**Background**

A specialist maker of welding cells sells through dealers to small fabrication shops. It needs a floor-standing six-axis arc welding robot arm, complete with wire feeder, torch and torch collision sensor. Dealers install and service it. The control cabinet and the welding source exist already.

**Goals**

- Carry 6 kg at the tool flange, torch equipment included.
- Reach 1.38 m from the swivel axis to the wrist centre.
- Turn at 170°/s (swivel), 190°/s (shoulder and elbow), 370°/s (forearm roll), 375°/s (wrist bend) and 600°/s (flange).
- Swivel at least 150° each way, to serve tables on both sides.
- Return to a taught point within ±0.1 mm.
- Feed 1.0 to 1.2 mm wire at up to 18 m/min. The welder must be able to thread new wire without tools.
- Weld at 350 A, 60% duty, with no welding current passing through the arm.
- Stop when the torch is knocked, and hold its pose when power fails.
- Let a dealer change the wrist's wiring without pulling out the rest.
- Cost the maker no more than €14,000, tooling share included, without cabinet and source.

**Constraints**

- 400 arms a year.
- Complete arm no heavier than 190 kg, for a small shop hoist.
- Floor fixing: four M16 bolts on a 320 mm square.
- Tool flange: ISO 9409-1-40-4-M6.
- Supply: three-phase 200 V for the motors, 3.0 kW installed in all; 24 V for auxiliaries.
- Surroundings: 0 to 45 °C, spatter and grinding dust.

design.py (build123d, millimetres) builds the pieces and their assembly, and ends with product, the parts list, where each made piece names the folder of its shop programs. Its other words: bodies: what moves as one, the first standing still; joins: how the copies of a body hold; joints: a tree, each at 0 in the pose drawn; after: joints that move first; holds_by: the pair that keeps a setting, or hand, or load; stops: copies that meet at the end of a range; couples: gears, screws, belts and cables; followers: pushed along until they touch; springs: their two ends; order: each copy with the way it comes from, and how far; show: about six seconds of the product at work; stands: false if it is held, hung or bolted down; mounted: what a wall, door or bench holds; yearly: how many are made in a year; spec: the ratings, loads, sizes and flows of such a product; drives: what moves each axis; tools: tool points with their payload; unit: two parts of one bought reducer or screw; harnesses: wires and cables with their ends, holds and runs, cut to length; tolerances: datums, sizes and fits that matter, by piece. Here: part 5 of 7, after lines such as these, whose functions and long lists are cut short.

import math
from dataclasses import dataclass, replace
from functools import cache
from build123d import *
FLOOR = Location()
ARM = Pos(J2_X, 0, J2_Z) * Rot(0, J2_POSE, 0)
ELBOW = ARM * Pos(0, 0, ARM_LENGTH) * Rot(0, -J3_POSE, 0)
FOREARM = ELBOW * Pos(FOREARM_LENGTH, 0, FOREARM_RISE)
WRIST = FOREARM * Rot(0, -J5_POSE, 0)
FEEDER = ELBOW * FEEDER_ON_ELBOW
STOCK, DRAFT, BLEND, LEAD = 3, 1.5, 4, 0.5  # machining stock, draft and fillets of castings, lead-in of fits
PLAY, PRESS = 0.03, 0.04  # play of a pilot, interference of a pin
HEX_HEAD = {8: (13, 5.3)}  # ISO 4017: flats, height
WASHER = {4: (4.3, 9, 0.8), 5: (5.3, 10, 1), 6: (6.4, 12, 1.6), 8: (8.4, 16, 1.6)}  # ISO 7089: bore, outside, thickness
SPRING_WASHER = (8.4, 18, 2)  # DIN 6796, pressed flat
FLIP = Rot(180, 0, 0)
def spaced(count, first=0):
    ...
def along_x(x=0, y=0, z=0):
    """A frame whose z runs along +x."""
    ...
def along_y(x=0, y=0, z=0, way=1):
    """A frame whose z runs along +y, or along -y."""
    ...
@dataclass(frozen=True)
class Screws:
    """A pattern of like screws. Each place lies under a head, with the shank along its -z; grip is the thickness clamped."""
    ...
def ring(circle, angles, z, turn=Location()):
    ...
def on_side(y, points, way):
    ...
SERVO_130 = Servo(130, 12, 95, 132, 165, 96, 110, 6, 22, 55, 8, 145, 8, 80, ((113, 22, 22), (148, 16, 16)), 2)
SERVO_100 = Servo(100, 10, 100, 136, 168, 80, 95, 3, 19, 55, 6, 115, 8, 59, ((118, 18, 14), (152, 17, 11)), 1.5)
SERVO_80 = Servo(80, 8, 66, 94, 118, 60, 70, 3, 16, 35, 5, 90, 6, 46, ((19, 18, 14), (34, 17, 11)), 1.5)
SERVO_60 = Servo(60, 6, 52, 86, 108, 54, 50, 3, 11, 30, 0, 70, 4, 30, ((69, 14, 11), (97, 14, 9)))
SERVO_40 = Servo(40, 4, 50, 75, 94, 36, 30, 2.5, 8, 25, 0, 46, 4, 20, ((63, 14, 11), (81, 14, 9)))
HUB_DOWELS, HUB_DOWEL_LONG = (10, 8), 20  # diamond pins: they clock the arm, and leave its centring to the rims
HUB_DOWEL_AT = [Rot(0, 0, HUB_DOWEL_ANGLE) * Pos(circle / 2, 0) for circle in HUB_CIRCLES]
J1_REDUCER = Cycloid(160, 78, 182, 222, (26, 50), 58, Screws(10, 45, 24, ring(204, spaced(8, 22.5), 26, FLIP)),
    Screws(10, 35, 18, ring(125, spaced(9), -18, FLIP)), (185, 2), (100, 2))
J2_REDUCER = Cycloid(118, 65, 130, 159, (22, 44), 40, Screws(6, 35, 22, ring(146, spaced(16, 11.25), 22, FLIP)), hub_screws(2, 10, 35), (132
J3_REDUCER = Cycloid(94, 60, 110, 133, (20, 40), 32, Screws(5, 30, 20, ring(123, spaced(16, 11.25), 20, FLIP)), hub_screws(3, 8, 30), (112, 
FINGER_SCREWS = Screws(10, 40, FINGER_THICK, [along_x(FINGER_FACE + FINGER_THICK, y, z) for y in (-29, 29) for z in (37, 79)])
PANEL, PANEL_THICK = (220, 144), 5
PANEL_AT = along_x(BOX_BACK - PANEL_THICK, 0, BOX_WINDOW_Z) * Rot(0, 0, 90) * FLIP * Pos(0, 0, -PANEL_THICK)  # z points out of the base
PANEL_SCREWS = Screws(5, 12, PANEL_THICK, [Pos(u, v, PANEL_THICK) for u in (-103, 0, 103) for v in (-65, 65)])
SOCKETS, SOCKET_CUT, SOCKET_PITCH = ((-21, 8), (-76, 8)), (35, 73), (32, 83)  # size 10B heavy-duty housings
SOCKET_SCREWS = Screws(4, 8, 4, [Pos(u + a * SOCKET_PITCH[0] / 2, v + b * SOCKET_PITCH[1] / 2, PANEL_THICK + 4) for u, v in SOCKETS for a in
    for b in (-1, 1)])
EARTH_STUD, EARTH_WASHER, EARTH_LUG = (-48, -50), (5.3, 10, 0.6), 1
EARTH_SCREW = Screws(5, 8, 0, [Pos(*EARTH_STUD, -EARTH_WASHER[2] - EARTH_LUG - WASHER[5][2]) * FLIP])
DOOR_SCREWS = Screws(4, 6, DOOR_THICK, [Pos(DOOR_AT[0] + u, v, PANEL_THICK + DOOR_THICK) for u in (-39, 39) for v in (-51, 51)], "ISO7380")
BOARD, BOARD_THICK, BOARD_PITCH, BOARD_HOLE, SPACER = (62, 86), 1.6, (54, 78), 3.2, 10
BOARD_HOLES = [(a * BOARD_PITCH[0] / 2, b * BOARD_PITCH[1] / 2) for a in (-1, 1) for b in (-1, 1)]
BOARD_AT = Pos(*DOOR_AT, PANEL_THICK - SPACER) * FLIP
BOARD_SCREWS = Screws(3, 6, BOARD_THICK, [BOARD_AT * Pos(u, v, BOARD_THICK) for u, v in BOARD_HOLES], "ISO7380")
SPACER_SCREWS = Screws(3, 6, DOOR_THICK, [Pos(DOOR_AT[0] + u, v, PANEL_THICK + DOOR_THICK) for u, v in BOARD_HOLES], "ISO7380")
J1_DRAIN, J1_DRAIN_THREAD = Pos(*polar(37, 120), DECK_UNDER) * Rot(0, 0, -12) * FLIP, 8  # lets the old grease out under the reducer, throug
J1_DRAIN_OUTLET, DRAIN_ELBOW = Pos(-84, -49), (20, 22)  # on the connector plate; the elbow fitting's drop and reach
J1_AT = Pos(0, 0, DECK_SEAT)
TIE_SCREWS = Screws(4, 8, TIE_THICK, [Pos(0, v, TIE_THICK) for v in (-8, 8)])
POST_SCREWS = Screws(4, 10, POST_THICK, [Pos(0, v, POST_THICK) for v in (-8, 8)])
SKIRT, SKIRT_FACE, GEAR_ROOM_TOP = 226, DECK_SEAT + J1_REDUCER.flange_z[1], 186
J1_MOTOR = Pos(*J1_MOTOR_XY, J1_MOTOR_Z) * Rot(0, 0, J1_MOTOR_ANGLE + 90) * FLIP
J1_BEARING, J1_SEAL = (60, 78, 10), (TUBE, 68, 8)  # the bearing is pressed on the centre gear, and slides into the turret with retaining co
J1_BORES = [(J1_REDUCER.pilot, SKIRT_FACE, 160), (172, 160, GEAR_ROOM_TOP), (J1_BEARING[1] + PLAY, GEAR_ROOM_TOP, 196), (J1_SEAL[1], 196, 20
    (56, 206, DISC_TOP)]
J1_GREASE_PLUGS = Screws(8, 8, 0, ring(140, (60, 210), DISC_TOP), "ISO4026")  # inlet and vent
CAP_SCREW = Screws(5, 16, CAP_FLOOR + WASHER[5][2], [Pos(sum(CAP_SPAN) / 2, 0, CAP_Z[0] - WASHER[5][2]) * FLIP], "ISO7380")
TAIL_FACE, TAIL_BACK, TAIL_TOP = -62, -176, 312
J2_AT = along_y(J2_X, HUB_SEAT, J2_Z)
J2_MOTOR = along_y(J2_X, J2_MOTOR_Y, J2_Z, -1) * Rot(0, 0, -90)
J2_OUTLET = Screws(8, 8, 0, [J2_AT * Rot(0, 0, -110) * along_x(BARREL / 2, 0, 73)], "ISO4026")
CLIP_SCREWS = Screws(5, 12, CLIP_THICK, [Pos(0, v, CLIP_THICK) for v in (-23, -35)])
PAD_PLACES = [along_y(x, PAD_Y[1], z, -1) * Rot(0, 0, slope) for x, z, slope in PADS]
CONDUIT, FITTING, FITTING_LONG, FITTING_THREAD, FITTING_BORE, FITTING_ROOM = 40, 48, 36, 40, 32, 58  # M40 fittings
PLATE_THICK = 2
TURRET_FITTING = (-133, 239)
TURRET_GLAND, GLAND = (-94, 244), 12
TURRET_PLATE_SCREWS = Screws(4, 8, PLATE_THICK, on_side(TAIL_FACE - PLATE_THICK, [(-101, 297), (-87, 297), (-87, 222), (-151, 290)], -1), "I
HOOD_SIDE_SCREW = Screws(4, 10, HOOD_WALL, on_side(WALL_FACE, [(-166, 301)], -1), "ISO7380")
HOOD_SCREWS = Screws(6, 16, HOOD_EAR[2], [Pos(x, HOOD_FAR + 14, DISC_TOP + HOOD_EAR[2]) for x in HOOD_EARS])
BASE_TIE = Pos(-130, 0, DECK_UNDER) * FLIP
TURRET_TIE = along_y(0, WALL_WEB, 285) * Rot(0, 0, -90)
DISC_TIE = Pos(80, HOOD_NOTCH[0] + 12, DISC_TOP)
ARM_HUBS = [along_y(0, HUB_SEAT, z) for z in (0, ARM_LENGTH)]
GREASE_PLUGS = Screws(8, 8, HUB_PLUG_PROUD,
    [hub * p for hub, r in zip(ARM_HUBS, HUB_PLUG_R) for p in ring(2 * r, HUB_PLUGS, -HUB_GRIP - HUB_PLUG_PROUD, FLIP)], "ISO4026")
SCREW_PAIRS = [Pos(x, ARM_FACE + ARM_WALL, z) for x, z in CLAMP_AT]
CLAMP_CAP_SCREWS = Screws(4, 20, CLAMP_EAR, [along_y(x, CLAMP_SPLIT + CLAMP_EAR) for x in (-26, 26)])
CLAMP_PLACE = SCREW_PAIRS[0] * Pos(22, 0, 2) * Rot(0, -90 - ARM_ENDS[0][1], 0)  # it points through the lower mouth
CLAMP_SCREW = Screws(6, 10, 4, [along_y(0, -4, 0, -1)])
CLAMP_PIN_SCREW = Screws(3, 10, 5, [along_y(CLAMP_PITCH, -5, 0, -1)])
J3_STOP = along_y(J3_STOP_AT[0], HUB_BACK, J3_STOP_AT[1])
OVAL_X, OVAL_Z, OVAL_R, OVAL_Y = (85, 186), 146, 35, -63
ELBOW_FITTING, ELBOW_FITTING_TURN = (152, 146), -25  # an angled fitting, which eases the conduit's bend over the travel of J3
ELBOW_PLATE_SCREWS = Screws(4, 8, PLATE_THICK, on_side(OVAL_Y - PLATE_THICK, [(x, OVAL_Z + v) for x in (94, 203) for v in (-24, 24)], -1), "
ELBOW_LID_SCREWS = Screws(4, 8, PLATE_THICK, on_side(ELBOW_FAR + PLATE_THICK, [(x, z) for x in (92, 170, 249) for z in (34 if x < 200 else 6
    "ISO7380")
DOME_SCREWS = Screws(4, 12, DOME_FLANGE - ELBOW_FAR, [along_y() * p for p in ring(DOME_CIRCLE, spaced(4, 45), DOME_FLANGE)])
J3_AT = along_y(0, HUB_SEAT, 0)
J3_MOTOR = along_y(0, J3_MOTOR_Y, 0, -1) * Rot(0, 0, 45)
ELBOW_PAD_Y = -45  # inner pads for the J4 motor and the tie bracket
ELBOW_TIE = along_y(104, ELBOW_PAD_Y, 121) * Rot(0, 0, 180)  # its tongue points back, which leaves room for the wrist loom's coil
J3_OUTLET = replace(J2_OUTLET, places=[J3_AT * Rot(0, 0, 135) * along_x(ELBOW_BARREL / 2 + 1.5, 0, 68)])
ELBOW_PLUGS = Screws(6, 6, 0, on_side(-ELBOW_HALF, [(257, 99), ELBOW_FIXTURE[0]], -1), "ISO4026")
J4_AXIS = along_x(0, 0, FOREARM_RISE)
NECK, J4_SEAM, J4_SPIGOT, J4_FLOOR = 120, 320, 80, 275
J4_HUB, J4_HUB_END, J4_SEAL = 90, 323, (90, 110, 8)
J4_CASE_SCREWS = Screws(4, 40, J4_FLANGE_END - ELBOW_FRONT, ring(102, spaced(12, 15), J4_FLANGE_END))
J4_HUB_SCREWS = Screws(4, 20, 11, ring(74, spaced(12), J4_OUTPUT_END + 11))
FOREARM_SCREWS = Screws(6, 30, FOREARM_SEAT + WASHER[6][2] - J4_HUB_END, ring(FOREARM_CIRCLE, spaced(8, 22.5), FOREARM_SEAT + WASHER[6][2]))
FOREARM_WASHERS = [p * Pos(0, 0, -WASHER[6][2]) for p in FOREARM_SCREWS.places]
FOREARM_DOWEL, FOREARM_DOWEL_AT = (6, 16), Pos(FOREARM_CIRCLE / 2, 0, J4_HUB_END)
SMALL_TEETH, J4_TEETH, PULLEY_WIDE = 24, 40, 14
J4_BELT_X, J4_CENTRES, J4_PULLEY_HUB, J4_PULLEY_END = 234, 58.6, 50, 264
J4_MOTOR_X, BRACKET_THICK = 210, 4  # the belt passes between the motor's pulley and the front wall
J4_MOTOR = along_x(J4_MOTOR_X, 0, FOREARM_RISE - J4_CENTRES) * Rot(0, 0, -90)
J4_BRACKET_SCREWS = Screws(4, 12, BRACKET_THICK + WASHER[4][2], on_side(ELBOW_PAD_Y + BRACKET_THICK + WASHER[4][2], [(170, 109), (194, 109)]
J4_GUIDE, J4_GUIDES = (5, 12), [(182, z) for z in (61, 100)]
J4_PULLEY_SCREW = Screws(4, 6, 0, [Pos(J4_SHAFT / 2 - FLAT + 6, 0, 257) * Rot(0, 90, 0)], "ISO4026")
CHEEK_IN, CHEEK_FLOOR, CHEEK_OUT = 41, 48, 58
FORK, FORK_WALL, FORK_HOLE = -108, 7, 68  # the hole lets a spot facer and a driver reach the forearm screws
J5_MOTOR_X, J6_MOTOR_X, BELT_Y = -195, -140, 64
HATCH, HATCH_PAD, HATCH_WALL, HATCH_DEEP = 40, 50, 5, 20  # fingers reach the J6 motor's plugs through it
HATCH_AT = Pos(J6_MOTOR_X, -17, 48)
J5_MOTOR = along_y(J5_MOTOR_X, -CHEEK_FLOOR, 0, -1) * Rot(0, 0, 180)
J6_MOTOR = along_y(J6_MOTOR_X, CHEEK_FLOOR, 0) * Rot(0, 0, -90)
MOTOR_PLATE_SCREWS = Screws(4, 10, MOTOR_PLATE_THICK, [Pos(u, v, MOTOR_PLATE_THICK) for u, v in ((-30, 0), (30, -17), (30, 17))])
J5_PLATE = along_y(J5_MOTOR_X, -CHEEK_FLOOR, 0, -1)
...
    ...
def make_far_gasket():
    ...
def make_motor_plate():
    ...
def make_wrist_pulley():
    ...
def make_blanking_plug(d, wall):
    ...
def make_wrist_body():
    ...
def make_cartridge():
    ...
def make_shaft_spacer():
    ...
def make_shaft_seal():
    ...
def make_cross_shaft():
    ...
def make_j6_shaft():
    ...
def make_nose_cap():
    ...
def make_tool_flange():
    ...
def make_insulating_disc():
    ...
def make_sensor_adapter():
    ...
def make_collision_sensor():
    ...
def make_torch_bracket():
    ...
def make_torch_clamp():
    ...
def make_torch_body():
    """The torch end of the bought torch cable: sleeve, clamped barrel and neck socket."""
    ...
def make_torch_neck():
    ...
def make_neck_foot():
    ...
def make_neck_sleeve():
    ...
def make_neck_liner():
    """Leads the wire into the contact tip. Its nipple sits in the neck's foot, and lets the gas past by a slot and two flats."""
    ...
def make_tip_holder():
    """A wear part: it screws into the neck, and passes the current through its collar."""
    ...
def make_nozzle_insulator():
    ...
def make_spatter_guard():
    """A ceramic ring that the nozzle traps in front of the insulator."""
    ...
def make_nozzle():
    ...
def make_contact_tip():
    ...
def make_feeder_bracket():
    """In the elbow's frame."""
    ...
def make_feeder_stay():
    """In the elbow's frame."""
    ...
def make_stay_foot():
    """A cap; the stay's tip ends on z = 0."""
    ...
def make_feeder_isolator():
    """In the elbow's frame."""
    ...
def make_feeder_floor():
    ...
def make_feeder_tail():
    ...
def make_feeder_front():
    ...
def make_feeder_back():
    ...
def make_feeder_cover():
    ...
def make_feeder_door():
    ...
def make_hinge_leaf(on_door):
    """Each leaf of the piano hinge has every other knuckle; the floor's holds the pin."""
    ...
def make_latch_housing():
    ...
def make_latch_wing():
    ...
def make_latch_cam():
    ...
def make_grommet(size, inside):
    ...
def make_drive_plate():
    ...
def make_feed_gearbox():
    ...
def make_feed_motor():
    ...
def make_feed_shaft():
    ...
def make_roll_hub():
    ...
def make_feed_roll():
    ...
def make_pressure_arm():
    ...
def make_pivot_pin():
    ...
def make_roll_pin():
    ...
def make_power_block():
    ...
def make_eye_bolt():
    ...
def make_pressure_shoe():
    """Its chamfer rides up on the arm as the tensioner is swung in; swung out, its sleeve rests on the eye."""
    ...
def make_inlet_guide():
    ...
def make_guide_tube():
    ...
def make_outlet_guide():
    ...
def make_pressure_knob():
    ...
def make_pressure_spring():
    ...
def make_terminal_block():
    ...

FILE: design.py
@cache
def make_cable_lug():
    start, end = LUG_SPAN
    with BuildPart() as lug:
        extrude(outline([(-LUG_PALM / 2, -LUG_PALM / 2, 8), (start, -LUG_PALM / 2), (start, LUG_PALM / 2), (-LUG_PALM / 2, LUG_PALM / 2, 8)]), LUG_THICK)
        barrel = along_x(z=LUG_BARREL / 2 + 0.5)
        turn([(0, start - 4), (LUG_BARREL, start - 4, 4), (LUG_BARREL, end), (LUG_BARREL - 2, end), (LUG_BARREL - 2, end - 2), (0, end - 2)], [barrel])
        hole(WASHER[8][0], 0, LUG_THICK)
    return lug.part


def make_terminal_cap():
    """It stands on the terminal block, is open at both ends for the cables, and grips the nut, with the supply cable's lug under it or without."""
    long, wide, high, wall = TERMINAL_CAP
    grip = THIN_NUT + 2 * LUG_THICK + 2 * WASHER[8][2] + SPRING_WASHER[2] + 0.3
    with BuildPart() as cap:
        extrude(centred((long, wide)), high)
        block((-long, long), (wall - wide / 2, wide / 2 - wall), (0, high - wall), Mode.SUBTRACT)
        rod(HEX_HEAD[8][0] + 6, grip, high - 1)
        hexagon(HEX_HEAD[8][0], grip, TERMINAL_BOLT.length - TERMINAL_BOLT.grip + 1, Mode.SUBTRACT)
    return cap.part


def make_torch_plug():
    """The feeder end of the bought torch cable: power pin, flange, nut and sleeve."""
    with BuildPart() as plug:
        turn([(4, BLOCK_X[1] - PLUG_DEEP + 1), (PLUG - PLAY, BLOCK_X[1] - PLUG_DEEP + 1, 1), (PLUG - PLAY, 0), (70, 0), (70, 8, 1), (48, 8), (48, 54, 1.5),
            (42, 54), (42, 60), (50, 60, 1), (50, 80, 1), (43, 84), (43, 111), (41, 111), (41, 113), (43, 113), (42, 190), (45, 190, 1), (45, 210, 2), (27, 210),
            (25, PLUG_END - 12), (27, PLUG_END - 12), (27, PLUG_END - 7), (24, PLUG_END - 7), (24, PLUG_END), (4, PLUG_END)])
        hole(12, 60, 82, ring(57, spaced(8), 0))  # the nut's lobes
        hole(4, 193, 210, ring(47, spaced(12), 0))  # the end cap's ribs
        heads = [Rot(0, 0, angle) * along_x(radius, 0, z) for angle, radius, z in ((60, 24, 18), (120, 21.5, 98))]
        turn([(0, -1), (7, -1), (7, 2, 0.8), (0, 2)], heads)
        hole(2.5, 0.5, 2, heads)
        # Takes in the gas
        turn([(PLUG - 4, BLOCK_GAS[0] - 3), (PLUG, BLOCK_GAS[0] - 3), (PLUG, BLOCK_GAS[0] + 3), (PLUG - 4, BLOCK_GAS[0] + 3)], mode=Mode.SUBTRACT)
        hole(3, -PLUG, PLUG, [along_x(z=BLOCK_GAS[0])])
        socket(PLUG_SOCKET)
        clear(PLUG_SCREWS.on(WIRE_AXIS.inverse()))
    return plug.part


def make_gas_valve():
    """The brass body with its two elbows, and the tube that carries the coil."""
    off, level, mouth = VALVE_PORT
    across, outlet, rise = [along_x(z=level)], [Pos(-off, 0)], VALVE_INLET.position.Y
    with BuildPart() as valve:
        extrude(centred(VALVE_BODY[:2], 2), VALVE_BODY[2])
        turn([(0, VALVE_BODY[2]), (VALVE_CORE + 8, VALVE_BODY[2]), (VALVE_CORE + 8, VALVE_COIL_Z[0]), (VALVE_CORE, VALVE_COIL_Z[0]),
            (VALVE_CORE, VALVE_COIL_Z[1] - 6), (0, VALVE_COIL_Z[1] - 6)])
        rod(9, -off, off, across)
        turn([(0, 2), (11, 2, 2), (11, mouth, LEAD), (0, mouth)], outlet)
        turn([(0, rise - 6), (11, rise - 6, 2), (11, 0, LEAD), (0, 0)], [VALVE_INLET])
        hole(4, -off, off, across)
        hole(4.2, level - 2.5, mouth, outlet)
        turn([(0, rise - 2.5), (4.2, rise - 2.5), (4.2, -5), (5, -5), (5, 0), (0, 0)], [VALVE_INLET], Mode.SUBTRACT)
        tap(VALVE_SCREWS)
    return valve.part


def make_valve_coil():
    start, end = VALVE_COIL_Z
    with BuildPart() as coil:
        turn([(0, start), (VALVE_COIL, start, 1.5), (VALVE_COIL, end, 3), (0, end)])
        hole(VALVE_CORE, start, end - 6)
        socket(VALVE_SOCKET)
    return coil.part


def make_valve_elbow():
    """A swivel elbow; the hose leaves toward +y."""
    rise, mouth = VALVE_ELBOW
    branch = [along_y(0, 0, rise)]
    with BuildPart() as elbow:
        turn([(0, -4), (5, -4), (5, 0), (8, 0), (8, 3), (10, 3), (10, rise + 6, 1), (0, rise + 6)])
        hexagon(9, 0, 3)
        turn([(0, 0), (8, 0), (11, 7), (11, mouth - 4), (9, mouth - 4), (9, mouth - 2), (11, mouth - 2), (11, mouth), (0, mouth)], branch)
        hole(2.5, -4, rise + 1)
        hole(4, 0, mouth, branch)
    return elbow.part


# ================================================================ assembly
PANEL_FACE = PANEL_AT * Pos(0, 0, PANEL_THICK)
J2_HUB, J3_HUB = (ARM * hub for hub in ARM_HUBS)
J4 = ELBOW * J4_AXIS
J5, CROSS, J6 = (WRIST * axis for axis in (J5_AXIS, CROSS_AXIS, J6_AXIS))
J6_INPUT = J6 * J6_INPUT_TURN
J4_DRIVE, J5_DRIVE, J6_DRIVE = ELBOW * J4_MOTOR, FOREARM * J5_MOTOR, FOREARM * J6_MOTOR
J4_MOTOR_PULLEY = J4_DRIVE * Pos(0, 0, J4_BELT_X - J4_MOTOR_X)
J5_MOTOR_PULLEY, J6_MOTOR_PULLEY = (drive * Pos(0, 0, BELT_Y - CHEEK_FLOOR) for drive in (J5_DRIVE, J6_DRIVE))
J5_PULLEY, J6_PULLEY = J5 * Pos(0, 0, BELT_Y), CROSS * Pos(0, 0, BELT_Y)

TURRET_MOUTH = along_y(TURRET_FITTING[0], TAIL_FACE - PLATE_THICK, TURRET_FITTING[1], -1)
GLAND_MOUTH = along_y(TURRET_GLAND[0], TAIL_FACE - PLATE_THICK, TURRET_GLAND[1], -1)
ELBOW_MOUTH = ELBOW * along_y(ELBOW_FITTING[0], OVAL_Y - PLATE_THICK, ELBOW_FITTING[1], -1) * Rot(0, 0, ELBOW_FITTING_TURN)
CLAMP, LEAD_EYE, VALVE = ARM * CLAMP_PLACE, ARM * SCREW_PAIRS[1], FEEDER * VALVE_AT
PIVOT = FEEDER * along_y(LEVER_PIVOT[0], 0, LEVER_PIVOT[1])
PRESSURE = FEEDER * along_y(PRESSURE_AT[0], 0, PRESSURE_AT[1])
CARTRIDGE_SEATS = [Pos(0, 0, z) for z in (CARTRIDGE_START, CARTRIDGE_END - SMALL_BEARING[2])]
TIES = [BASE_TIE, DISC_TIE, ELBOW * ELBOW_TIE]
DRAIN_OUTLET = PANEL_AT * J1_DRAIN_OUTLET
TORCH_BODY, TORCH_PLUG, TORCH_TIP = WRIST * TORCH_AXIS, FEEDER * WIRE_AXIS, WRIST * TIP_AXIS
MOUNT_SEATS = [ELBOW * Pos(*at, MOUNT_Z + MOUNT_THICK) for at in MOUNT_HOLES]
TERMINAL_STACK = FEEDER * TERMINAL_LUG * Pos(0, 0, LUG_THICK)
SPRING_WASHERS = [TERMINAL_STACK * Pos(0, 0, WASHER[8][2]), FEEDER * BLOCK_LUG * Pos(0, 0, LUG_THICK)]
LOCKING_NUTS = [FEEDER * p * Pos(0, 0, -screws.grip) * FLIP for screws in (SKIRT_SCREWS, TERMINAL_SCREWS) for p in screws.places]
GAS_ELBOW = FEEDER * Pos(*BLOCK_GAS, BLOCK_STEPS[0][1]) * FLIP
LATCH = FEEDER * LATCH_AT


def seated(size, z, way):
    """An O-ring in its place in a face groove."""
    return Pos(0, 0, z + way * size[1] / 4) * make_o_ring(size)


def pilot_ring(s):
    """The O-ring on a motor's pilot, in the motor's frame."""
    return Pos(0, 0, s.ring_step[2] / 2) * make_o_ring((s.pilot, s.cord))


if __name__ == "__main__":
    assembly = Compound(children=[
        FLOOR * make_base(),  # Base-1
        FLOOR * make_stop_finger(),  # Stop finger-1
        *FINGER_SCREWS.copies(),  # Stop finger screw
        FLOOR * make_j1_cable_tube(),  # J1 cable tube-1
        FLOOR * make_j1_tube_liner(),  # J1 tube liner-1
        J1_DRAIN * make_drain_fitting(),  # Drain fitting-1
        DRAIN_OUTLET * make_bulkhead(PANEL_THICK, 20, capped=True),  # Grease outlet-1
        PANEL_AT * make_connector_plate(),  # Connector plate-1
        *PANEL_SCREWS.copies(PANEL_AT),  # Connector plate screw
        *[PANEL_FACE * Pos(*at) * make_panel_connector() for at in SOCKETS],  # Panel connector
        *SOCKET_SCREWS.copies(PANEL_AT),  # Socket screw
        PANEL_AT * Pos(*EARTH_STUD) * make_serrated_washer(),  # Earth lock washer-1
        PANEL_AT * EARTH_SCREW.places[0] * FLIP * make_washer(WASHER[5]),  # Earth washer-1
        *EARTH_SCREW.copies(PANEL_AT),  # Earth screw
        PANEL_AT * make_battery_cover(),  # Battery cover-1
        *DOOR_SCREWS.copies(PANEL_AT),  # Battery cover screw
        *[PANEL_AT * BOARD_AT * Pos(*at, -SPACER) * make_spacer() for at in BOARD_HOLES],  # Board spacer
        *SPACER_SCREWS.copies(PANEL_AT),  # Spacer screw
        PANEL_AT * BOARD_AT * make_battery_board(),  # Battery board-1
        *BOARD_SCREWS.copies(PANEL_AT),  # Board screw
        *[place * make_tie_bracket() for place in TIES],  # Tie bracket
        *[screw for place in TIES for screw in TIE_SCREWS.copies(place)],  # Tie bracket screw
        TURRET_TIE * make_loom_post(),  # Loom post-1
        *POST_SCREWS.copies(TURRET_TIE),  # Loom post screw
        J1_AT * make_cycloid_carrier(1),  # J1 reducer carrier-1
        J1_AT * make_cycloid_case(1),  # J1 reducer case-1
        FLOOR * make_centre_gear(),  # J1 centre gear-1
        J1_AT * seated(J1_REDUCER.carrier_ring, 0, 1),  # J1 carrier O-ring-1
        J1_AT * seated(J1_REDUCER.case_ring, J1_REDUCER.flange_z[1], -1),  # J1 case O-ring-1
        *J1_REDUCER.carrier_screws.copies(J1_AT),  # J1 carrier screw
        *J1_REDUCER.case_screws.copies(J1_AT),  # J1 case screw
        Pos(0, 0, GEAR_ROOM_TOP) * make_inner_ring(J1_BEARING),  # J1 gear bearing inner ring-1
        Pos(0, 0, GEAR_ROOM_TOP) * make_outer_ring(J1_BEARING),  # J1 gear bearing outer ring-1
        Pos(0, 0, J1_BORES[3][2] - J1_SEAL[2]) * make_lip_seal(J1_SEAL),  # J1 lip seal-1
        FLOOR * make_turret(),  # Turret-1
        *J1_GREASE_PLUGS.copies(),  # J1 grease plug
        J1_MOTOR * make_servo_stator(SERVO_100),  # J1 motor stator-1
        J1_MOTOR * make_servo_brake(SERVO_100),  # J1 motor brake-1
        J1_MOTOR * make_servo_encoder(SERVO_100),  # J1 motor encoder-1
        J1_MOTOR * make_servo_rotor(SERVO_100),  # J1 motor rotor-1
        J1_MOTOR * pilot_ring(SERVO_100),  # J1 motor O-ring-1
        J1_MOTOR * make_j1_pinion(),  # J1 pinion-1
        *PINION_SCREW.copies(J1_MOTOR),  # Pinion set screw
        *J1_MOTOR_SCREWS.copies(),  # J1 motor screw
        FLOOR * make_stop_cap(),  # Stop cap-1
        CAP_SCREW.places[0] * FLIP * make_washer(WASHER[5]),  # Stop cap washer-1
        *CAP_SCREW.copies(),  # Stop cap screw
        ARM * J3_STOP * make_stop_sleeve(),  # Stop buffer-1
        ARM * J3_STOP * make_stop_pin(),  # Stop pin-1
        *[place * make_stop_pad() for place in PAD_PLACES],  # Stop pad
        *[place * make_pad_clip() for place in PAD_PLACES],  # Pad clip
        *[screw for place in PAD_PLACES for screw in CLIP_SCREWS.copies(place)],  # Pad clip screw
        FLOOR * make_hood(),  # Turret hood-1
        *HOOD_SCREWS.copies(),  # Hood screw
        *HOOD_SIDE_SCREW.copies(),  # Hood side screw
        FLOOR * make_turret_plate(),  # Turret conduit plate-1
        *TURRET_PLATE_SCREWS.copies(),  # Turret plate screw
        TURRET_MOUTH * make_conduit_fitting(),  # Conduit fitting-1
        ELBOW_MOUTH * make_angled_fitting(),  # Angled fitting-1
        *[mouth * Pos(0, 0, -PLATE_THICK) * make_lock_nut(FITTING_THREAD, 46, 6) for mouth in (TURRET_MOUTH, ELBOW_MOUTH)],  # Fitting nut
        GLAND_MOUTH * make_gland(),  # Cable gland-1
        *[place * make_lock_nut(GLAND, 15, 4) for place in (GLAND_MOUTH * Pos(0, 0, -PLATE_THICK), FEEDER * GAS_INLET, DRAIN_OUTLET)],  # Lock nut
        J2_AT * make_cycloid_case(2),  # J2 reducer case-1
        J2_HUB * make_cycloid_carrier(2),  # J2 reducer carrier-1
        J2_MOTOR * make_input_gear(2),  # J2 input gear-1
        *(J2_GEAR_SCREW.copies(J2_MOTOR) + J3_GEAR_SCREW.copies(ELBOW * J3_MOTOR)),  # Input gear set screw
        J2_AT * seated(J2_REDUCER.carrier_ring, 0, 1),  # J2 carrier O-ring-1
        J2_AT * seated(J2_REDUCER.case_ring, J2_REDUCER.flange_z[1], -1),  # J2 case O-ring-1
        *J2_REDUCER.case_screws.copies(J2_AT),  # J2 case screw
        *J2_REDUCER.carrier_screws.copies(J2_HUB),  # J2 carrier screw
        *[place * make_j2_load_plate() for place in under_groups(J2_HUB)],  # J2 load plate
        J2_HUB * HUB_DOWEL_AT[0] * make_diamond_pin(HUB_DOWELS[0]),  # J2 dowel-1
        J2_MOTOR * make_servo_stator(SERVO_130),  # J2 motor stator-1
        J2_MOTOR * make_servo_brake(SERVO_130),  # J2 motor brake-1
        J2_MOTOR * make_servo_encoder(SERVO_130),  # J2 motor encoder-1
        J2_MOTOR * make_servo_rotor(SERVO_130),  # J2 motor rotor-1
        J2_MOTOR * pilot_ring(SERVO_130),  # J2 motor O-ring-1
        *J2_MOTOR_SCREWS.copies(),  # J2 motor screw
        ARM * make_lower_arm(),  # Lower arm-1
        *GREASE_PLUGS.copies(ARM),  # Grease plug
        *(J2_OUTLET.copies() + J3_OUTLET.copies(ELBOW)),  # Outlet plug
        CLAMP * make_conduit_clamp(),  # Conduit clamp-1
        CLAMP * make_clamp_cap(),  # Clamp cap-1
        *CLAMP_CAP_SCREWS.copies(CLAMP),  # Clamp cap screw
        LEAD_EYE * make_lead_clip(),  # Lead clip-1
        *[screw for place in SCREW_PAIRS for screw in CLAMP_SCREW.copies(ARM * place)],  # Clamp screw
        *[screw for place in SCREW_PAIRS for screw in CLAMP_PIN_SCREW.copies(ARM * place)],  # Clamp locating screw
        ELBOW * make_elbow(),  # Elbow housing-1
        ELBOW * J3_AT * make_cycloid_case(3),  # J3 reducer case-1
        J3_HUB * make_cycloid_carrier(3),  # J3 reducer carrier-1
        ELBOW * J3_MOTOR * make_input_gear(3),  # J3 input gear-1
        J3_HUB * seated(J3_REDUCER.carrier_ring, 0, 1),  # J3 carrier O-ring-1
        J3_HUB * seated(J3_REDUCER.case_ring, J3_REDUCER.flange_z[1], -1),  # J3 case O-ring-1
        *J3_REDUCER.case_screws.copies(ELBOW * J3_AT),  # J3 case screw
        *J3_REDUCER.carrier_screws.copies(J3_HUB),  # J3 carrier screw
        *[place * make_j3_load_plate() for place in under_groups(J3_HUB)],  # J3 load plate
        J3_HUB * HUB_DOWEL_AT[1] * make_diamond_pin(HUB_DOWELS[1]),  # J3 dowel-1
        ELBOW * J3_MOTOR * make_servo_stator(SERVO_80),  # J3 motor stator-1
        ELBOW * J3_MOTOR * make_servo_brake(SERVO_80),  # J3 motor brake-1
        ELBOW * J3_MOTOR * make_servo_encoder(SERVO_80),  # J3 motor encoder-1
        ELBOW * J3_MOTOR * make_servo_rotor(SERVO_80),  # J3 motor rotor-1
        ELBOW * J3_MOTOR * pilot_ring(SERVO_80),  # J3 motor O-ring-1
        *J3_MOTOR_SCREWS.copies(ELBOW),  # J3 motor screw
        *ELBOW_PLUGS.copies(ELBOW),  # Elbow plug screw
        ELBOW * make_elbow_plate(),  # Elbow conduit plate-1
        *ELBOW_PLATE_SCREWS.copies(ELBOW),  # Elbow plate screw
        ELBOW * make_elbow_lid(),  # Elbow cover-1
        *ELBOW_LID_SCREWS.copies(ELBOW),  # Elbow cover screw
        ELBOW * make_j3_motor_cover(),  # J3 motor cover-1
        *DOME_SCREWS.copies(ELBOW),  # J3 cover screw
        J4_DRIVE * make_servo_stator(SERVO_60),  # J4 motor stator-1
        J4_DRIVE * make_servo_brake(SERVO_60),  # J4 motor brake-1
        J4_DRIVE * make_servo_encoder(SERVO_60),  # J4 motor encoder-1
        J4_DRIVE * make_servo_rotor(SERVO_60),  # J4 motor rotor-1
        *J4_MOTOR_SCREWS.copies(ELBOW),  # J4 motor screw
        J4_MOTOR_PULLEY * make_motor_pulley(SERVO_60.shaft),  # J4 motor pulley-1
        *J4_MOTOR_PULLEY_SCREW.copies(J4_MOTOR_PULLEY),  # J4 motor pulley screw
        *[drive * make_servo_stator(SERVO_40) for drive in (J5_DRIVE, J6_DRIVE)],  # Wrist motor stator
        *[drive * make_servo_brake(SERVO_40) for drive in (J5_DRIVE, J6_DRIVE)],  # Wrist motor brake
        *[drive * make_servo_encoder(SERVO_40) for drive in (J5_DRIVE, J6_DRIVE)],  # Wrist motor encoder
        *[drive * make_servo_rotor(SERVO_40) for drive in (J5_DRIVE, J6_DRIVE)],  # Wrist motor rotor
        *(J5_MOTOR_SCREWS.copies(FOREARM) + J6_MOTOR_SCREWS.copies(FOREARM)),  # Wrist motor screw
        *[place * make_motor_pulley(SERVO_40.shaft) for place in (J5_MOTOR_PULLEY, J6_MOTOR_PULLEY)],  # Motor pulley
        *[place * make_wrist_pulley() for place in (J5_PULLEY, J6_PULLEY)],  # Wrist pulley
        *[PULLEY_SCREW.copies(place)[0] for place in (J5_MOTOR_PULLEY, J6_MOTOR_PULLEY, J5_PULLEY, J6_PULLEY)],  # Pulley set screw
        ELBOW * make_j4_motor_bracket(),  # J4 motor bracket-1
        *J4_BRACKET_SCREWS.copies(ELBOW),  # J4 bracket screw
        *[ELBOW * place * FLIP * make_washer(WASHER[4]) for place in J4_BRACKET_SCREWS.places],  # J4 bracket washer
        *[ELBOW * place * make_dowel(*J4_GUIDE) for place in on_side(ELBOW_PAD_Y - J4_GUIDE[1] / 2, J4_GUIDES, 1)],  # J4 guide pin
        J4 * Pos(0, 0, J4_BELT_X) * make_belt(J4_TEETH, J4_CENTRES),  # J4 belt-1
        J4 * make_j4_pulley(),  # J4 pulley-1
        *J4_PULLEY_SCREW.copies(J4),  # J4 pulley set screw
        J4 * make_j4_housing(),  # J4 housing-1
        J4 * make_j4_case(),  # J4 reducer case-1
        J4 * make_j4_output(),  # J4 reducer output-1
        J4 * make_j4_wave_generator(),  # J4 wave generator-1
        *J4_CASE_SCREWS.copies(J4),  # J4 case screw
        J4 * make_j4_hub(),  # J4 hub-1
        *J4_HUB_SCREWS.copies(J4),  # J4 hub screw
        J4 * Pos(0, 0, J4_SEAM - 2 - J4_SEAL[2]) * make_lip_seal(J4_SEAL),  # J4 lip seal-1
        J4 * make_j4_cable_tube(),  # J4 cable tube-1
        FOREARM * make_forearm(),  # Forearm-1
        *FOREARM_SCREWS.copies(J4),  # Forearm screw
        *[J4 * place * make_washer(WASHER[6]) for place in FOREARM_WASHERS],  # Forearm washer
        J4 * FOREARM_DOWEL_AT * Pos(0, 0, -FOREARM_DOWEL[1] / 2) * make_dowel(*FOREARM_DOWEL),  # Forearm dowel-1
        FOREARM * along_x(FORK) * make_blanking_plug(FORK_HOLE, FORK_WALL),  # Blanking plug-1
        FOREARM * HATCH_AT * make_blanking_plug(HATCH, HATCH_WALL),  # Hatch plug-1
        FOREARM * make_far_cheek(),  # Far cheek-1
        *CHEEK_SCREWS.copies(FOREARM),  # Cheek screw
        FOREARM * CHEEK_PIN_AT * make_diamond_pin(CHEEK_PIN),  # Cheek dowel-1
        CROSS * Pos(0, 0, CHEEK_IN) * make_inner_ring(CHEEK_BEARING),  # J5 bearing inner ring-1
        CROSS * Pos(0, 0, CHEEK_IN) * make_outer_ring(CHEEK_BEARING),  # J5 bearing outer ring-1
        *[FOREARM * place * make_motor_plate() for place in (J5_PLATE, J6_PLATE)],  # Motor plate
        *[screw for place in (J5_PLATE, J6_PLATE) for screw in MOTOR_PLATE_SCREWS.copies(FOREARM * place)],  # Motor plate screw
        FOREARM * along_y(y=-BELT_Y) * make_belt(SMALL_TEETH, -J5_MOTOR_X),  # J5 belt-1
        FOREARM * along_y(y=BELT_Y) * make_belt(SMALL_TEETH, -J6_MOTOR_X),  # J6 belt-1
        FOREARM * make_near_cover(),  # Near belt cover-1
        FOREARM * make_far_cover(),  # Far belt cover-1
        FOREARM * make_near_gasket(),  # Near gasket-1
        FOREARM * make_far_gasket(),  # Far gasket-1
        *(NEAR_COVER_SCREWS.copies(FOREARM) + FAR_COVER_SCREWS.copies(FOREARM)),  # Belt cover screw
        WRIST * make_wrist_body(),  # Wrist body-1
        J5 * make_j5_case(),  # J5 reducer case-1
        FOREARM * J5_AXIS * make_j5_output(),  # J5 reducer output-1
        J5 * make_j5_wave_generator(),  # J5 wave generator-1
        *J5_CASE_SCREWS.copies(J5),  # J5 case screw
        J5 * Pos(0, 0, WRIST_HALF - J5_SEAL[2]) * make_lip_seal(J5_SEAL),  # J5 lip seal-1
        *WRIST_PLUGS.copies(WRIST),  # Wrist plug
        *J5_OUTPUT_SCREWS.copies(FOREARM * J5_AXIS),  # J5 output screw
        *[WRIST * place * make_cartridge() for place in (CROSS_CARTRIDGE, J6_CARTRIDGE)],  # Bearing cartridge
        *(CROSS_CARTRIDGE_SCREWS.copies(WRIST) + J6_CARTRIDGE_SCREWS.copies(WRIST)),  # Cartridge screw
        *[axis * seat * make_inner_ring(SMALL_BEARING) for axis in (CROSS, J6) for seat in CARTRIDGE_SEATS],  # Shaft bearing inner ring
        *[axis * seat * make_outer_ring(SMALL_BEARING) for axis in (CROSS, J6) for seat in CARTRIDGE_SEATS],  # Shaft bearing outer ring
        *[axis * CARTRIDGE_SEATS[0] * Pos(0, 0, SMALL_BEARING[2]) * make_shaft_spacer() for axis in (CROSS, J6)],  # Shaft spacer
        CROSS * make_cross_shaft(),  # Cross shaft-1
        WRIST * CROSS_CARTRIDGE * Pos(0, 0, SHAFT_SEAL_Z) * make_shaft_seal(),  # Cross shaft seal-1
        *[WRIST * place * Pos(0, 0, -RING_STEP / 2) * make_o_ring(size) for size, place in WRIST_RINGS[:2]],  # Cartridge O-ring
        J6 * Pos(0, 0, NOSE_FACE - RING_STEP / 2) * make_o_ring(NOSE_RING),  # J6 case O-ring-1
        J6_INPUT * make_j6_shaft(),  # J6 shaft-1
        *[axis * make_mitre_gear() for axis in (CROSS, J6_INPUT)],  # Mitre gear
        *[MITRE_SCREW.copies(axis)[0] for axis in (CROSS, J6_INPUT)],  # Mitre set screw
        J6 * make_j6_case(),  # J6 reducer case-1
        J6 * make_j6_output(),  # J6 reducer output-1
        J6_INPUT * make_j6_wave_generator(),  # J6 wave generator-1
        *GENERATOR_SCREW.copies(J6_INPUT),  # Generator set screw
        J6 * make_nose_cap(),  # Nose cap-1
        *J6_CASE_SCREWS.copies(J6),  # J6 case screw

        J6 * make_tool_flange(),  # Tool flange-1
        *FLANGE_SCREWS.copies(J6),  # Flange screw
        J6 * J6_DOWEL_AT * Pos(0, 0, -J6_DOWEL[1] / 2) * make_dowel(*J6_DOWEL),  # J6 dowel-1
        J6 * FLANGE_DOWEL * make_dowel(FLANGE_PIN + PRESS, FLANGE_DOWEL_LONG),  # Flange dowel-1
        J6 * make_insulating_disc(),  # Insulating disc-1
        J6 * make_sensor_adapter(),  # Sensor adapter-1
        J6 * make_collision_sensor(),  # Collision sensor-1
        *SENSOR_SCREWS.copies(J6),  # Sensor screw
        WRIST * BRACKET_DOWEL * make_dowel(*DOWEL),  # Bracket dowel-1
        WRIST * make_torch_bracket(),  # Torch bracket-1
        *BRACKET_SCREW.copies(WRIST),  # Bracket screw
        WRIST * make_torch_clamp(),  # Torch clamp-1
        *TORCH_SCREWS.copies(WRIST),  # Torch clamp screw
        WRIST * TORCH_DOWEL_AT * Pos(0, 0, -TORCH_DOWEL[1] / 2) * make_dowel(*TORCH_DOWEL),  # Torch dowel-1
        TORCH_BODY * make_torch_body(),  # Torch body-1
        *NECK_SCREW.copies(WRIST),  # Neck set screw
        WRIST * make_torch_neck(),  # Torch neck-1
        TORCH_BODY * make_neck_foot(),  # Neck foot-1
        TORCH_BODY * NECK_PIN_AT * Pos(0, 0, -NECK_PIN[1] / 2) * make_dowel(*NECK_PIN),  # Neck pin-1
        TORCH_BODY * Pos(0, 0, sum(NECK_GROOVE_X) / 2) * make_o_ring(NECK_RING),  # Neck O-ring-1
        WRIST * make_neck_sleeve(),  # Neck sleeve-1
        WRIST * make_neck_liner(),  # Neck liner-1
        TORCH_TIP * make_tip_holder(),  # Tip holder-1
        TORCH_TIP * make_nozzle_insulator(),  # Nozzle insulator-1
        TORCH_TIP * Pos(0, 0, HOLDER_Z[2]) * make_spatter_guard(),  # Spatter guard-1
        TORCH_TIP * make_contact_tip(),  # Contact tip-1
        TORCH_TIP * make_nozzle(),  # Gas nozzle-1
        ELBOW * make_feeder_isolator(),  # Feeder isolator-1
        ELBOW * make_feeder_bracket(),  # Feeder bracket-1
        *[place * make_mount_bush() for place in MOUNT_SEATS],  # Insulating bush
        *[place * Pos(0, 0, MOUNT_BUSH[2]) * make_washer(WASHER[6]) for place in MOUNT_SEATS],  # Feeder bracket washer
        *MOUNT_SCREWS.copies(ELBOW),  # Feeder bracket screw
        ELBOW * make_feeder_stay(),  # Feeder stay-1
        *[ELBOW * place * make_stay_foot() for place in STAY_FEET],  # Stay foot
        *STAY_BOLT.copies(ELBOW),  # Stay bolt
        ELBOW * STAY_BOLT.places[0] * FLIP * make_washer(WASHER[8]),  # Stay washer-1
        ELBOW * along_y(STAY_AT[0], FLOOR_NEAR, STAY_AT[1]) * make_nut(STAY_BOLT.m, HEX_HEAD[8][0], FULL_NUT),  # Stay nut-1
        ELBOW * along_y(STAY_AT[0], STAY_Y + MOUNT_THICK, STAY_AT[1]) * make_nut(STAY_BOLT.m, HEX_HEAD[8][0], FULL_NUT, 2.4),  # Stay locking nut-1
        FEEDER * make_feeder_floor(),  # Feeder floor-1
        FEEDER * make_feeder_tail(),  # Feeder tail-1
        *SKIRT_SCREWS.copies(FEEDER),  # Feeder screw
        *[place * make_nut(6, 10, 5.2, 1.8) for place in LOCKING_NUTS],  # Locking nut
        FEEDER * make_feeder_front(),  # Feeder front plate-1
        FEEDER * make_feeder_back(),  # Feeder back plate-1
        *FLOOR_SCREWS.copies(FEEDER),  # Floor screw
        FEEDER * make_drive_plate(),  # Drive plate-1
        *DRIVE_SCREWS.copies(FEEDER),  # Drive plate screw
        *DRIVE_PLUGS.copies(FEEDER),  # Drive plate plug screw
        FEEDER * make_feeder_cover(),  # Feeder cover-1
        FEEDER * make_feeder_door(),  # Feeder door-1
        FEEDER * make_hinge_leaf(False),  # Hinge floor leaf-1
        FEEDER * make_hinge_leaf(True),  # Hinge door leaf-1
        *HINGE_FLOOR_SCREWS.copies(FEEDER),  # Hinge floor screw
        *HINGE_DOOR_SCREWS.copies(FEEDER),  # Hinge door screw
        *[FEEDER * p * Pos(0, 0, -HINGE_DOOR_SCREWS.grip) * FLIP * make_nut(4, 7, 3.2, 1.8) for p in HINGE_DOOR_SCREWS.places],  # Hinge nut
        FEEDER * make_latch_housing(),  # Latch housing-1
        LATCH * Pos(0, 0, -CASE_SHEET) * make_lock_nut(LATCH_BODY[0], 20, 4),  # Latch nut-1
        LATCH * make_latch_wing(),  # Latch wing-1
        LATCH * make_latch_cam(),  # Latch cam-1
        FEEDER * GROMMETS[0][2] * make_grommet(*GROMMETS[0][:2]),  # Lead grommet-1
        FEEDER * GROMMETS[1][2] * make_grommet(*GROMMETS[1][:2]),  # Hose grommet-1
        *CASE_SCREWS.copies(FEEDER),  # Feeder cover screw
        FEEDER * make_feed_gearbox(),  # Feed gearbox-1
        FEEDER * make_feed_motor(),  # Feed motor-1
        FEEDER * ROLL_AT * make_feed_shaft(),  # Feed shaft-1
        *GEARBOX_SCREWS.copies(FEEDER),  # Gearbox screw
        FEEDER * ROLL_AT * make_feed_roll(),  # Feed roll-1
        FEEDER * ROLL_AT * make_roll_hub(),  # Roll hub-1
        FEEDER * ROLL_AT * ROLL_PIN_AT * Pos(0, 0, -ROLL_PIN[1] / 2) * make_dowel(*ROLL_PIN),  # Roll hub pin-1
        *ROLL_SCREWS.copies(FEEDER * ROLL_AT),  # Roll screw
        FEEDER * make_pressure_arm(),  # Pressure arm-1
        PIVOT * make_pivot_pin(),  # Pivot pin-1
        PRESSURE * make_roll_pin(),  # Pressure roll pin-1
        PRESSURE * Pos(0, 0, WIRE_Y - PRESSURE_BEARING[2] / 2) * make_inner_ring(PRESSURE_BEARING),  # Pressure roll inner ring-1
        PRESSURE * Pos(0, 0, WIRE_Y - PRESSURE_BEARING[2] / 2) * make_outer_ring(PRESSURE_BEARING),  # Pressure roll outer ring-1
        FEEDER * Pos(*STUD_AT, STUD_Z) * make_eye_bolt(),  # Pressure stud-1
        FEEDER * STUD_PIVOT * Pos(0, 0, -STUD_PIN[1] / 2) * make_dowel(*STUD_PIN),  # Tensioner pin-1
        FEEDER * Pos(*STUD_AT) * make_pressure_shoe(),  # Pressure shoe-1
        FEEDER * Pos(*STUD_AT, SPRING_SEAT) * make_pressure_spring(),  # Pressure spring-1
        FEEDER * Pos(*STUD_AT) * make_pressure_knob(),  # Pressure knob-1
        FEEDER * make_power_block(),  # Power block-1
        *BLOCK_SCREWS.copies(FEEDER),  # Power block screw
        *BLOCK_BOLT.copies(FEEDER),  # Power block bolt
        GAS_ELBOW * make_push_in(),  # Gas push-in fitting-1
        FEEDER * WIRE_AXIS * make_inlet_guide(),  # Inlet guide-1
        FEEDER * WIRE_AXIS * Pos(0, 0, END_THICK - CASE_LONG) * make_nut(GUIDE, 16, 5),  # Inlet guide nut-1
        FEEDER * WIRE_AXIS * make_guide_tube(),  # Guide tube-1
        FEEDER * WIRE_AXIS * make_outlet_guide(),  # Outlet guide-1
        *OUTLET_SCREW.copies(FEEDER),  # Outlet guide set screw
        FEEDER * WIRE_AXIS * make_torch_plug(),  # Torch plug-1
        *PLUG_SCREWS.copies(FEEDER),  # Torch plug screw
        *POWER_PIN_SCREW.copies(FEEDER),  # Power pin set screw
        FEEDER * make_terminal_block(),  # Terminal block-1
        *TERMINAL_SCREWS.copies(FEEDER),  # Terminal block screw
        *TERMINAL_BOLT.copies(FEEDER),  # Terminal bolt
        *[place * make_washer(WASHER[8]) for place in (FEEDER * TERMINAL_FACE, TERMINAL_STACK)],  # Terminal washer
        FEEDER * TERMINAL_LUG * Pos(0, 0, -THIN_NUT) * make_nut(TERMINAL_BOLT.m, HEX_HEAD[8][0], THIN_NUT),  # Terminal thin nut-1
        *[FEEDER * place * make_cable_lug() for place in CABLE_LUGS],  # Cable lug
        *[place * make_washer(SPRING_WASHER) for place in SPRING_WASHERS],  # Spring washer
        SPRING_WASHERS[0] * Pos(0, 0, SPRING_WASHER[2]) * make_nut(TERMINAL_BOLT.m, HEX_HEAD[8][0], FULL_NUT),  # Terminal nut-1
        FEEDER * TERMINAL_FACE * make_terminal_cap(),  # Terminal cap-1
        VALVE * make_gas_valve(),  # Gas valve-1
        VALVE * make_valve_coil(),  # Valve coil-1
        VALVE * VALVE_INLET * make_valve_elbow(),  # Valve elbow-1
        *VALVE_SCREWS.copies(VALVE),  # Valve screw
        FEEDER * GAS_INLET * make_bulkhead(TAIL_THICK, 27),  # Gas inlet-1
    ])


# ================================================================ product
def point(frame, *p):
    return [round(v, 3) for v in (frame * Pos(*(p or (0, 0, 0)))).position]


def way(frame, *v):
    return [round(c, 6) for c in (frame * Pos(*(v or (0, 0, 1)))).position - frame.position]


def made(folder, material, finish, **more):
    return {"folder": folder, "material": material, "finish": finish, **more}


def bought(name, finish, grams, *tapped, **more):
    threads = [t for screws in tapped for t in (screws.threads() if isinstance(screws, Screws) else screws)]
    return {"bought": name, "finish": finish, "grams": grams, **({"threads": threads} if threads else {}), **more}


def thread(d, pitch, z0, z1, male=False, axis=FLOOR):
    return [{"male": male, "d": d, "pitch": pitch, "from": point(axis, 0, 0, z0), "to": point(axis, 0, 0, z1)}]


def servo(axis, name, grams):
    parts = zip(("stator", "brake", "encoder", "rotor"), ("black paint", "black paint", "black plastic", "steel"), grams)
    return {f"{axis} motor {part}": bought(name, finish, mass) for part, finish, mass in parts}


def bearing(name, size, **more):
    return {f"{name} {part} ring": {"bought": size, **more} for part in ("inner", "outer")}


PAINT, BLACK = "#d6d8d6 paint", "black paint"
IRON, CAST, BAR = "cast iron", "aluminium A356", "aluminium 6061-T6"
SHEET, PLATE, LIGHT_SHEET = "steel DC01", "structural steel S355", "aluminium 5052-H32"
STEEL, BRASS, LAMINATE = "steel C45", "brass C360", "phenolic laminate"
J1_UNIT = "hollow cycloidal reducer RV-50C, 32.54:1, 490 N m, with centre gear and main bearings"
J2_UNIT = "cycloidal reducer RV-42N, 105:1, 412 N m, with input gear and main bearings"
J3_UNIT = "cycloidal reducer RV-25N, 107.66:1, 245 N m, with input gear and main bearings"
J4_UNIT = "hollow strain wave reducer size 25, 50:1, with crossed roller bearing, sealed and greased for life"
J5_UNIT = "flat strain wave reducer size 20, 80:1, with input shaft and crossed roller bearing"
J6_UNIT = "strain wave reducer size 17, 50:1, with crossed roller bearing and output oil seal"
FEED_UNIT = "wire feed worm gear motor 24 V 65 W with encoder, 120 rpm, 4 N m, flange and shaft insulated from the motor"
TORCH_UNIT = "robot MIG torch 350 A, 1.2 m: torch body, and feeder plug with gas O-rings"
VALVE_UNIT = "gas solenoid valve 24 V 5 W, with an M5 inlet and a 6 mm push-in outlet; moulded coil with M8 socket, IP67"
HINGE_UNIT = "stainless piano hinge 40 x 1.5 x 200, drilled for M4"
LATCH_UNIT = "quarter-turn cam latch M16 with wing knob, detent and end stops"

# Each kind of screw: its pattern, and how many copies there are
SCREWS = {
    "Connector plate screw": (PANEL_SCREWS, 6),
    "Stop finger screw": (FINGER_SCREWS, 4),
    "Socket screw": (SOCKET_SCREWS, 8),
    "Earth screw": (EARTH_SCREW, 1),
    "Battery cover screw": (DOOR_SCREWS, 4),
    "Spacer screw": (SPACER_SCREWS, 4),
    "Board screw": (BOARD_SCREWS, 4),
    "Tie bracket screw": (TIE_SCREWS, 2 * len(TIES)),
    "Loom post screw": (POST_SCREWS, 2),
    "J1 carrier screw": (J1_REDUCER.carrier_screws, 9),
    "J1 case screw": (J1_REDUCER.case_screws, 8),
    "J1 grease plug": (J1_GREASE_PLUGS, 2),
    "Pinion set screw": (PINION_SCREW, 1),
    "J1 motor screw": (J1_MOTOR_SCREWS, 4),
    "Input gear set screw": (J2_GEAR_SCREW, 2),
    "Stop cap screw": (CAP_SCREW, 1),
    "Pad clip screw": (CLIP_SCREWS, 4),
    "Hood screw": (HOOD_SCREWS, 2),
    "Hood side screw": (HOOD_SIDE_SCREW, 1),
    "Turret plate screw": (TURRET_PLATE_SCREWS, 4),
    "J2 case screw": (J2_REDUCER.case_screws, 16),
    "J2 carrier screw": (J2_REDUCER.carrier_screws, 9),
    "J2 motor screw": (J2_MOTOR_SCREWS, 4),
    "Grease plug": (GREASE_PLUGS, 4),
    "Outlet plug": (J2_OUTLET, 2),
    "Clamp screw": (CLAMP_SCREW, 2),
    "Clamp cap screw": (CLAMP_CAP_SCREWS, 2),
    "Clamp locating screw": (CLAMP_PIN_SCREW, 2),
    "J3 case screw": (J3_REDUCER.case_screws, 16),
    "J3 carrier screw": (J3_REDUCER.carrier_screws, 9),
    "J3 motor screw": (J3_MOTOR_SCREWS, 4),
    "Elbow plug screw": (ELBOW_PLUGS, 2),
    "Elbow plate screw": (ELBOW_PLATE_SCREWS, 4),
    "Elbow cover screw": (ELBOW_LID_SCREWS, 6),
    "J3 cover screw": (DOME_SCREWS, 4),
    "J4 motor screw": (J4_MOTOR_SCREWS, 4),
    "J4 motor pulley screw": (J4_MOTOR_PULLEY_SCREW, 1),
    "Wrist motor screw": (J5_MOTOR_SCREWS, 8),
    "Pulley set screw": (PULLEY_SCREW, 4),
    "J4 bracket screw": (J4_BRACKET_SCREWS, 2),
    "J4 pulley set screw": (J4_PULLEY_SCREW, 1),
    "J4 case screw": (J4_CASE_SCREWS, 12),
    "J4 hub screw": (J4_HUB_SCREWS, 12),
    "Forearm screw": (FOREARM_SCREWS, 8),
    "Cheek screw": (CHEEK_SCREWS, 6),
    "Motor plate screw": (MOTOR_PLATE_SCREWS, 6),
    "Belt cover screw": (NEAR_COVER_SCREWS, 12),
    "J5 case screw": (J5_CASE_SCREWS, 8),
    "J5 output screw": (J5_OUTPUT_SCREWS, 8),
    "Cartridge screw": (J6_CARTRIDGE_SCREWS, 8),
    "Mitre set screw": (MITRE_SCREW, 2),
    "J6 case screw": (J6_CASE_SCREWS, 6),
    "Generator set screw": (GENERATOR_SCREW, 1),
    "Wrist plug": (WRIST_PLUGS, 3),
    "Flange screw": (FLANGE_SCREWS, 8),
    "Sensor screw": (SENSOR_SCREWS, 4),
    "Bracket screw": (BRACKET_SCREW, 1),
    "Torch clamp screw": (TORCH_SCREWS, 4),
    "Neck set screw": (NECK_SCREW, 1),
    "Feeder bracket screw": (MOUNT_SCREWS, 4),
    "Stay bolt": (STAY_BOLT, 1),
    "Feeder screw": (SKIRT_SCREWS, 3),
    "Floor screw": (FLOOR_SCREWS, 4),
    "Drive plate screw": (DRIVE_SCREWS, 4),
    "Drive plate plug screw": (DRIVE_PLUGS, 2),
    "Feeder cover screw": (CASE_SCREWS, 4),
    "Hinge floor screw": (HINGE_FLOOR_SCREWS, 3),
    "Hinge door screw": (HINGE_DOOR_SCREWS, 3),
    "Gearbox screw": (GEARBOX_SCREWS, 3),
    "Roll screw": (ROLL_SCREWS, 2),
    "Power block screw": (BLOCK_SCREWS, 2),
    "Power block bolt": (BLOCK_BOLT, 1),
    "Outlet guide set screw": (OUTLET_SCREW, 1),
    "Torch plug screw": (PLUG_SCREWS, 2),
    "Power pin set screw": (POWER_PIN_SCREW, 1),
    "Terminal block screw": (TERMINAL_SCREWS, 2),
    "Terminal bolt": (TERMINAL_BOLT, 1),
    "Valve screw": (VALVE_SCREWS, 2),
}

# Screws that turn or shake are bought with a coat of thread lock, and the grease plugs with one of thread sealant
LOCKED = ("Pinion set screw", "Input gear set screw", "Pulley set screw", "J4 pulley set screw", "J4 motor pulley screw", "Mitre set screw",
    "Generator set screw", "Roll screw", "Stop finger screw", "Stop cap screw", "Pad clip screw", "J1 carrier screw", "J2 carrier screw", "J3 carrier screw",
    "J1 motor screw", "J2 motor screw", "J3 motor screw", "J4 motor screw", "Wrist motor screw", "J4 bracket screw", "Motor plate screw", "J4 hub screw",
    "Forearm screw", "Cheek screw", "J5 case screw", "J5 output screw", "Cartridge screw", "J6 case screw", "Flange screw", "Bracket screw", "Clamp screw",
    "Clamp cap screw", "Clamp locating screw", "Tie bracket screw", "Loom post screw", "Feeder bracket screw", "Drive plate screw", "Gearbox screw",
    "Power block screw", "Hinge floor screw", "Valve screw", "Elbow plug screw", "Drive plate plug screw", "Torch plug screw")
SEALED = ("J1 grease plug", "Grease plug", "Outlet plug", "Wrist plug")
CLASSES = {"Flange screw": " 12.9", "Forearm screw": " 8.8", "Cheek screw": " 10.9", "Stop finger screw": " 10.9"}  # where the joint counts on it
COATS = {**dict.fromkeys(LOCKED, " with thread lock"), **dict.fromkeys(SEALED, " with thread sealant")}


def copies(text):
    """Names of copies from a list with commas: 'Pin-2', 'Pin-3..5', '@group', or a piece's name for all of its screws or its only copy."""
    names = []
    for item in text.split(", "):
        piece, _, span = item.rpartition("-")
        if item.startswith("@"):
            names.append(item)
        elif span.replace("..", "").isdigit():
            names += [f"{piece}-{n}" for n in range(int(span.split("..")[0]), int(span.split("..")[-1]) + 1)]
        else:
            names += [f"{item}-{n + 1}" for n in range(SCREWS[item][1] if item in SCREWS else 1)]
    return names


def put(text, frame=None, direction=(0, 0, 1), travel=60):
    return {"put": copies(text), **({"from": way(frame, *direction), "travel": travel} if frame else {})}


def screw_in(text, frame, direction=(0, 0, 1), further=2):
    return put(text, frame, direction, SCREWS[copies(text)[0].rpartition("-")[0]][0].length + further)


def thread_in(text, frame, *moves):
    return {"put": copies(text), "path": [way(frame, *move) for move in moves]}


def group(name, *steps):
    return {"group": name, "steps": list(steps)}


def hinge(name, on, moves, frame, limits=None, pose=0):
    return {"name": name, "type": "hinge", "on": on, "moves": moves, "at": point(frame), "axis": way(frame),
        **({"range": [v - pose for v in limits]} if limits else {})}


def seat(d, place, size="H7"):
    return {"at": point(place), "d": d, "size": size}


def motor(axis, n=1):
    return ", ".join(f"{axis} motor {part}-{n}" for part in ("stator", "brake", "encoder", "rotor"))


def casing(axis, n=1):
    return motor(axis, n).rpartition(", ")[0]


X, Y, Z, BACK, NEAR, DOWN = (1, 0, 0), (0, 1, 0), (0, 0, 1), (-1, 0, 0), (0, -1, 0), (0, 0, -1)

PIECES = {
    "Base": made("base", IRON, PAINT),
    "Stop finger": made("stop_finger", PLATE, "zinc steel"),
    "J1 cable tube": made("j1_cable_tube", STEEL, "blackened steel"),
    "J1 tube liner": made("j1_tube_liner", "acetal (POM)", "white plastic"),
    "Connector plate": made("connector_plate", PLATE, "zinc steel"),
    "Battery cover": made("battery_cover", SHEET, PAINT),
    "Battery board": made("battery_board", "FR4", "green"),
    "Tie bracket": made("tie_bracket", SHEET, "zinc steel"),
    "Loom post": made("loom_post", SHEET, "zinc steel"),
    "Turret": made("turret", IRON, PAINT),
    "J1 pinion": made("j1_pinion", "case-hardening steel 16MnCr5", "steel"),
    "Stop buffer": made("stop_buffer", "TPU", "#e6dcae plastic"),
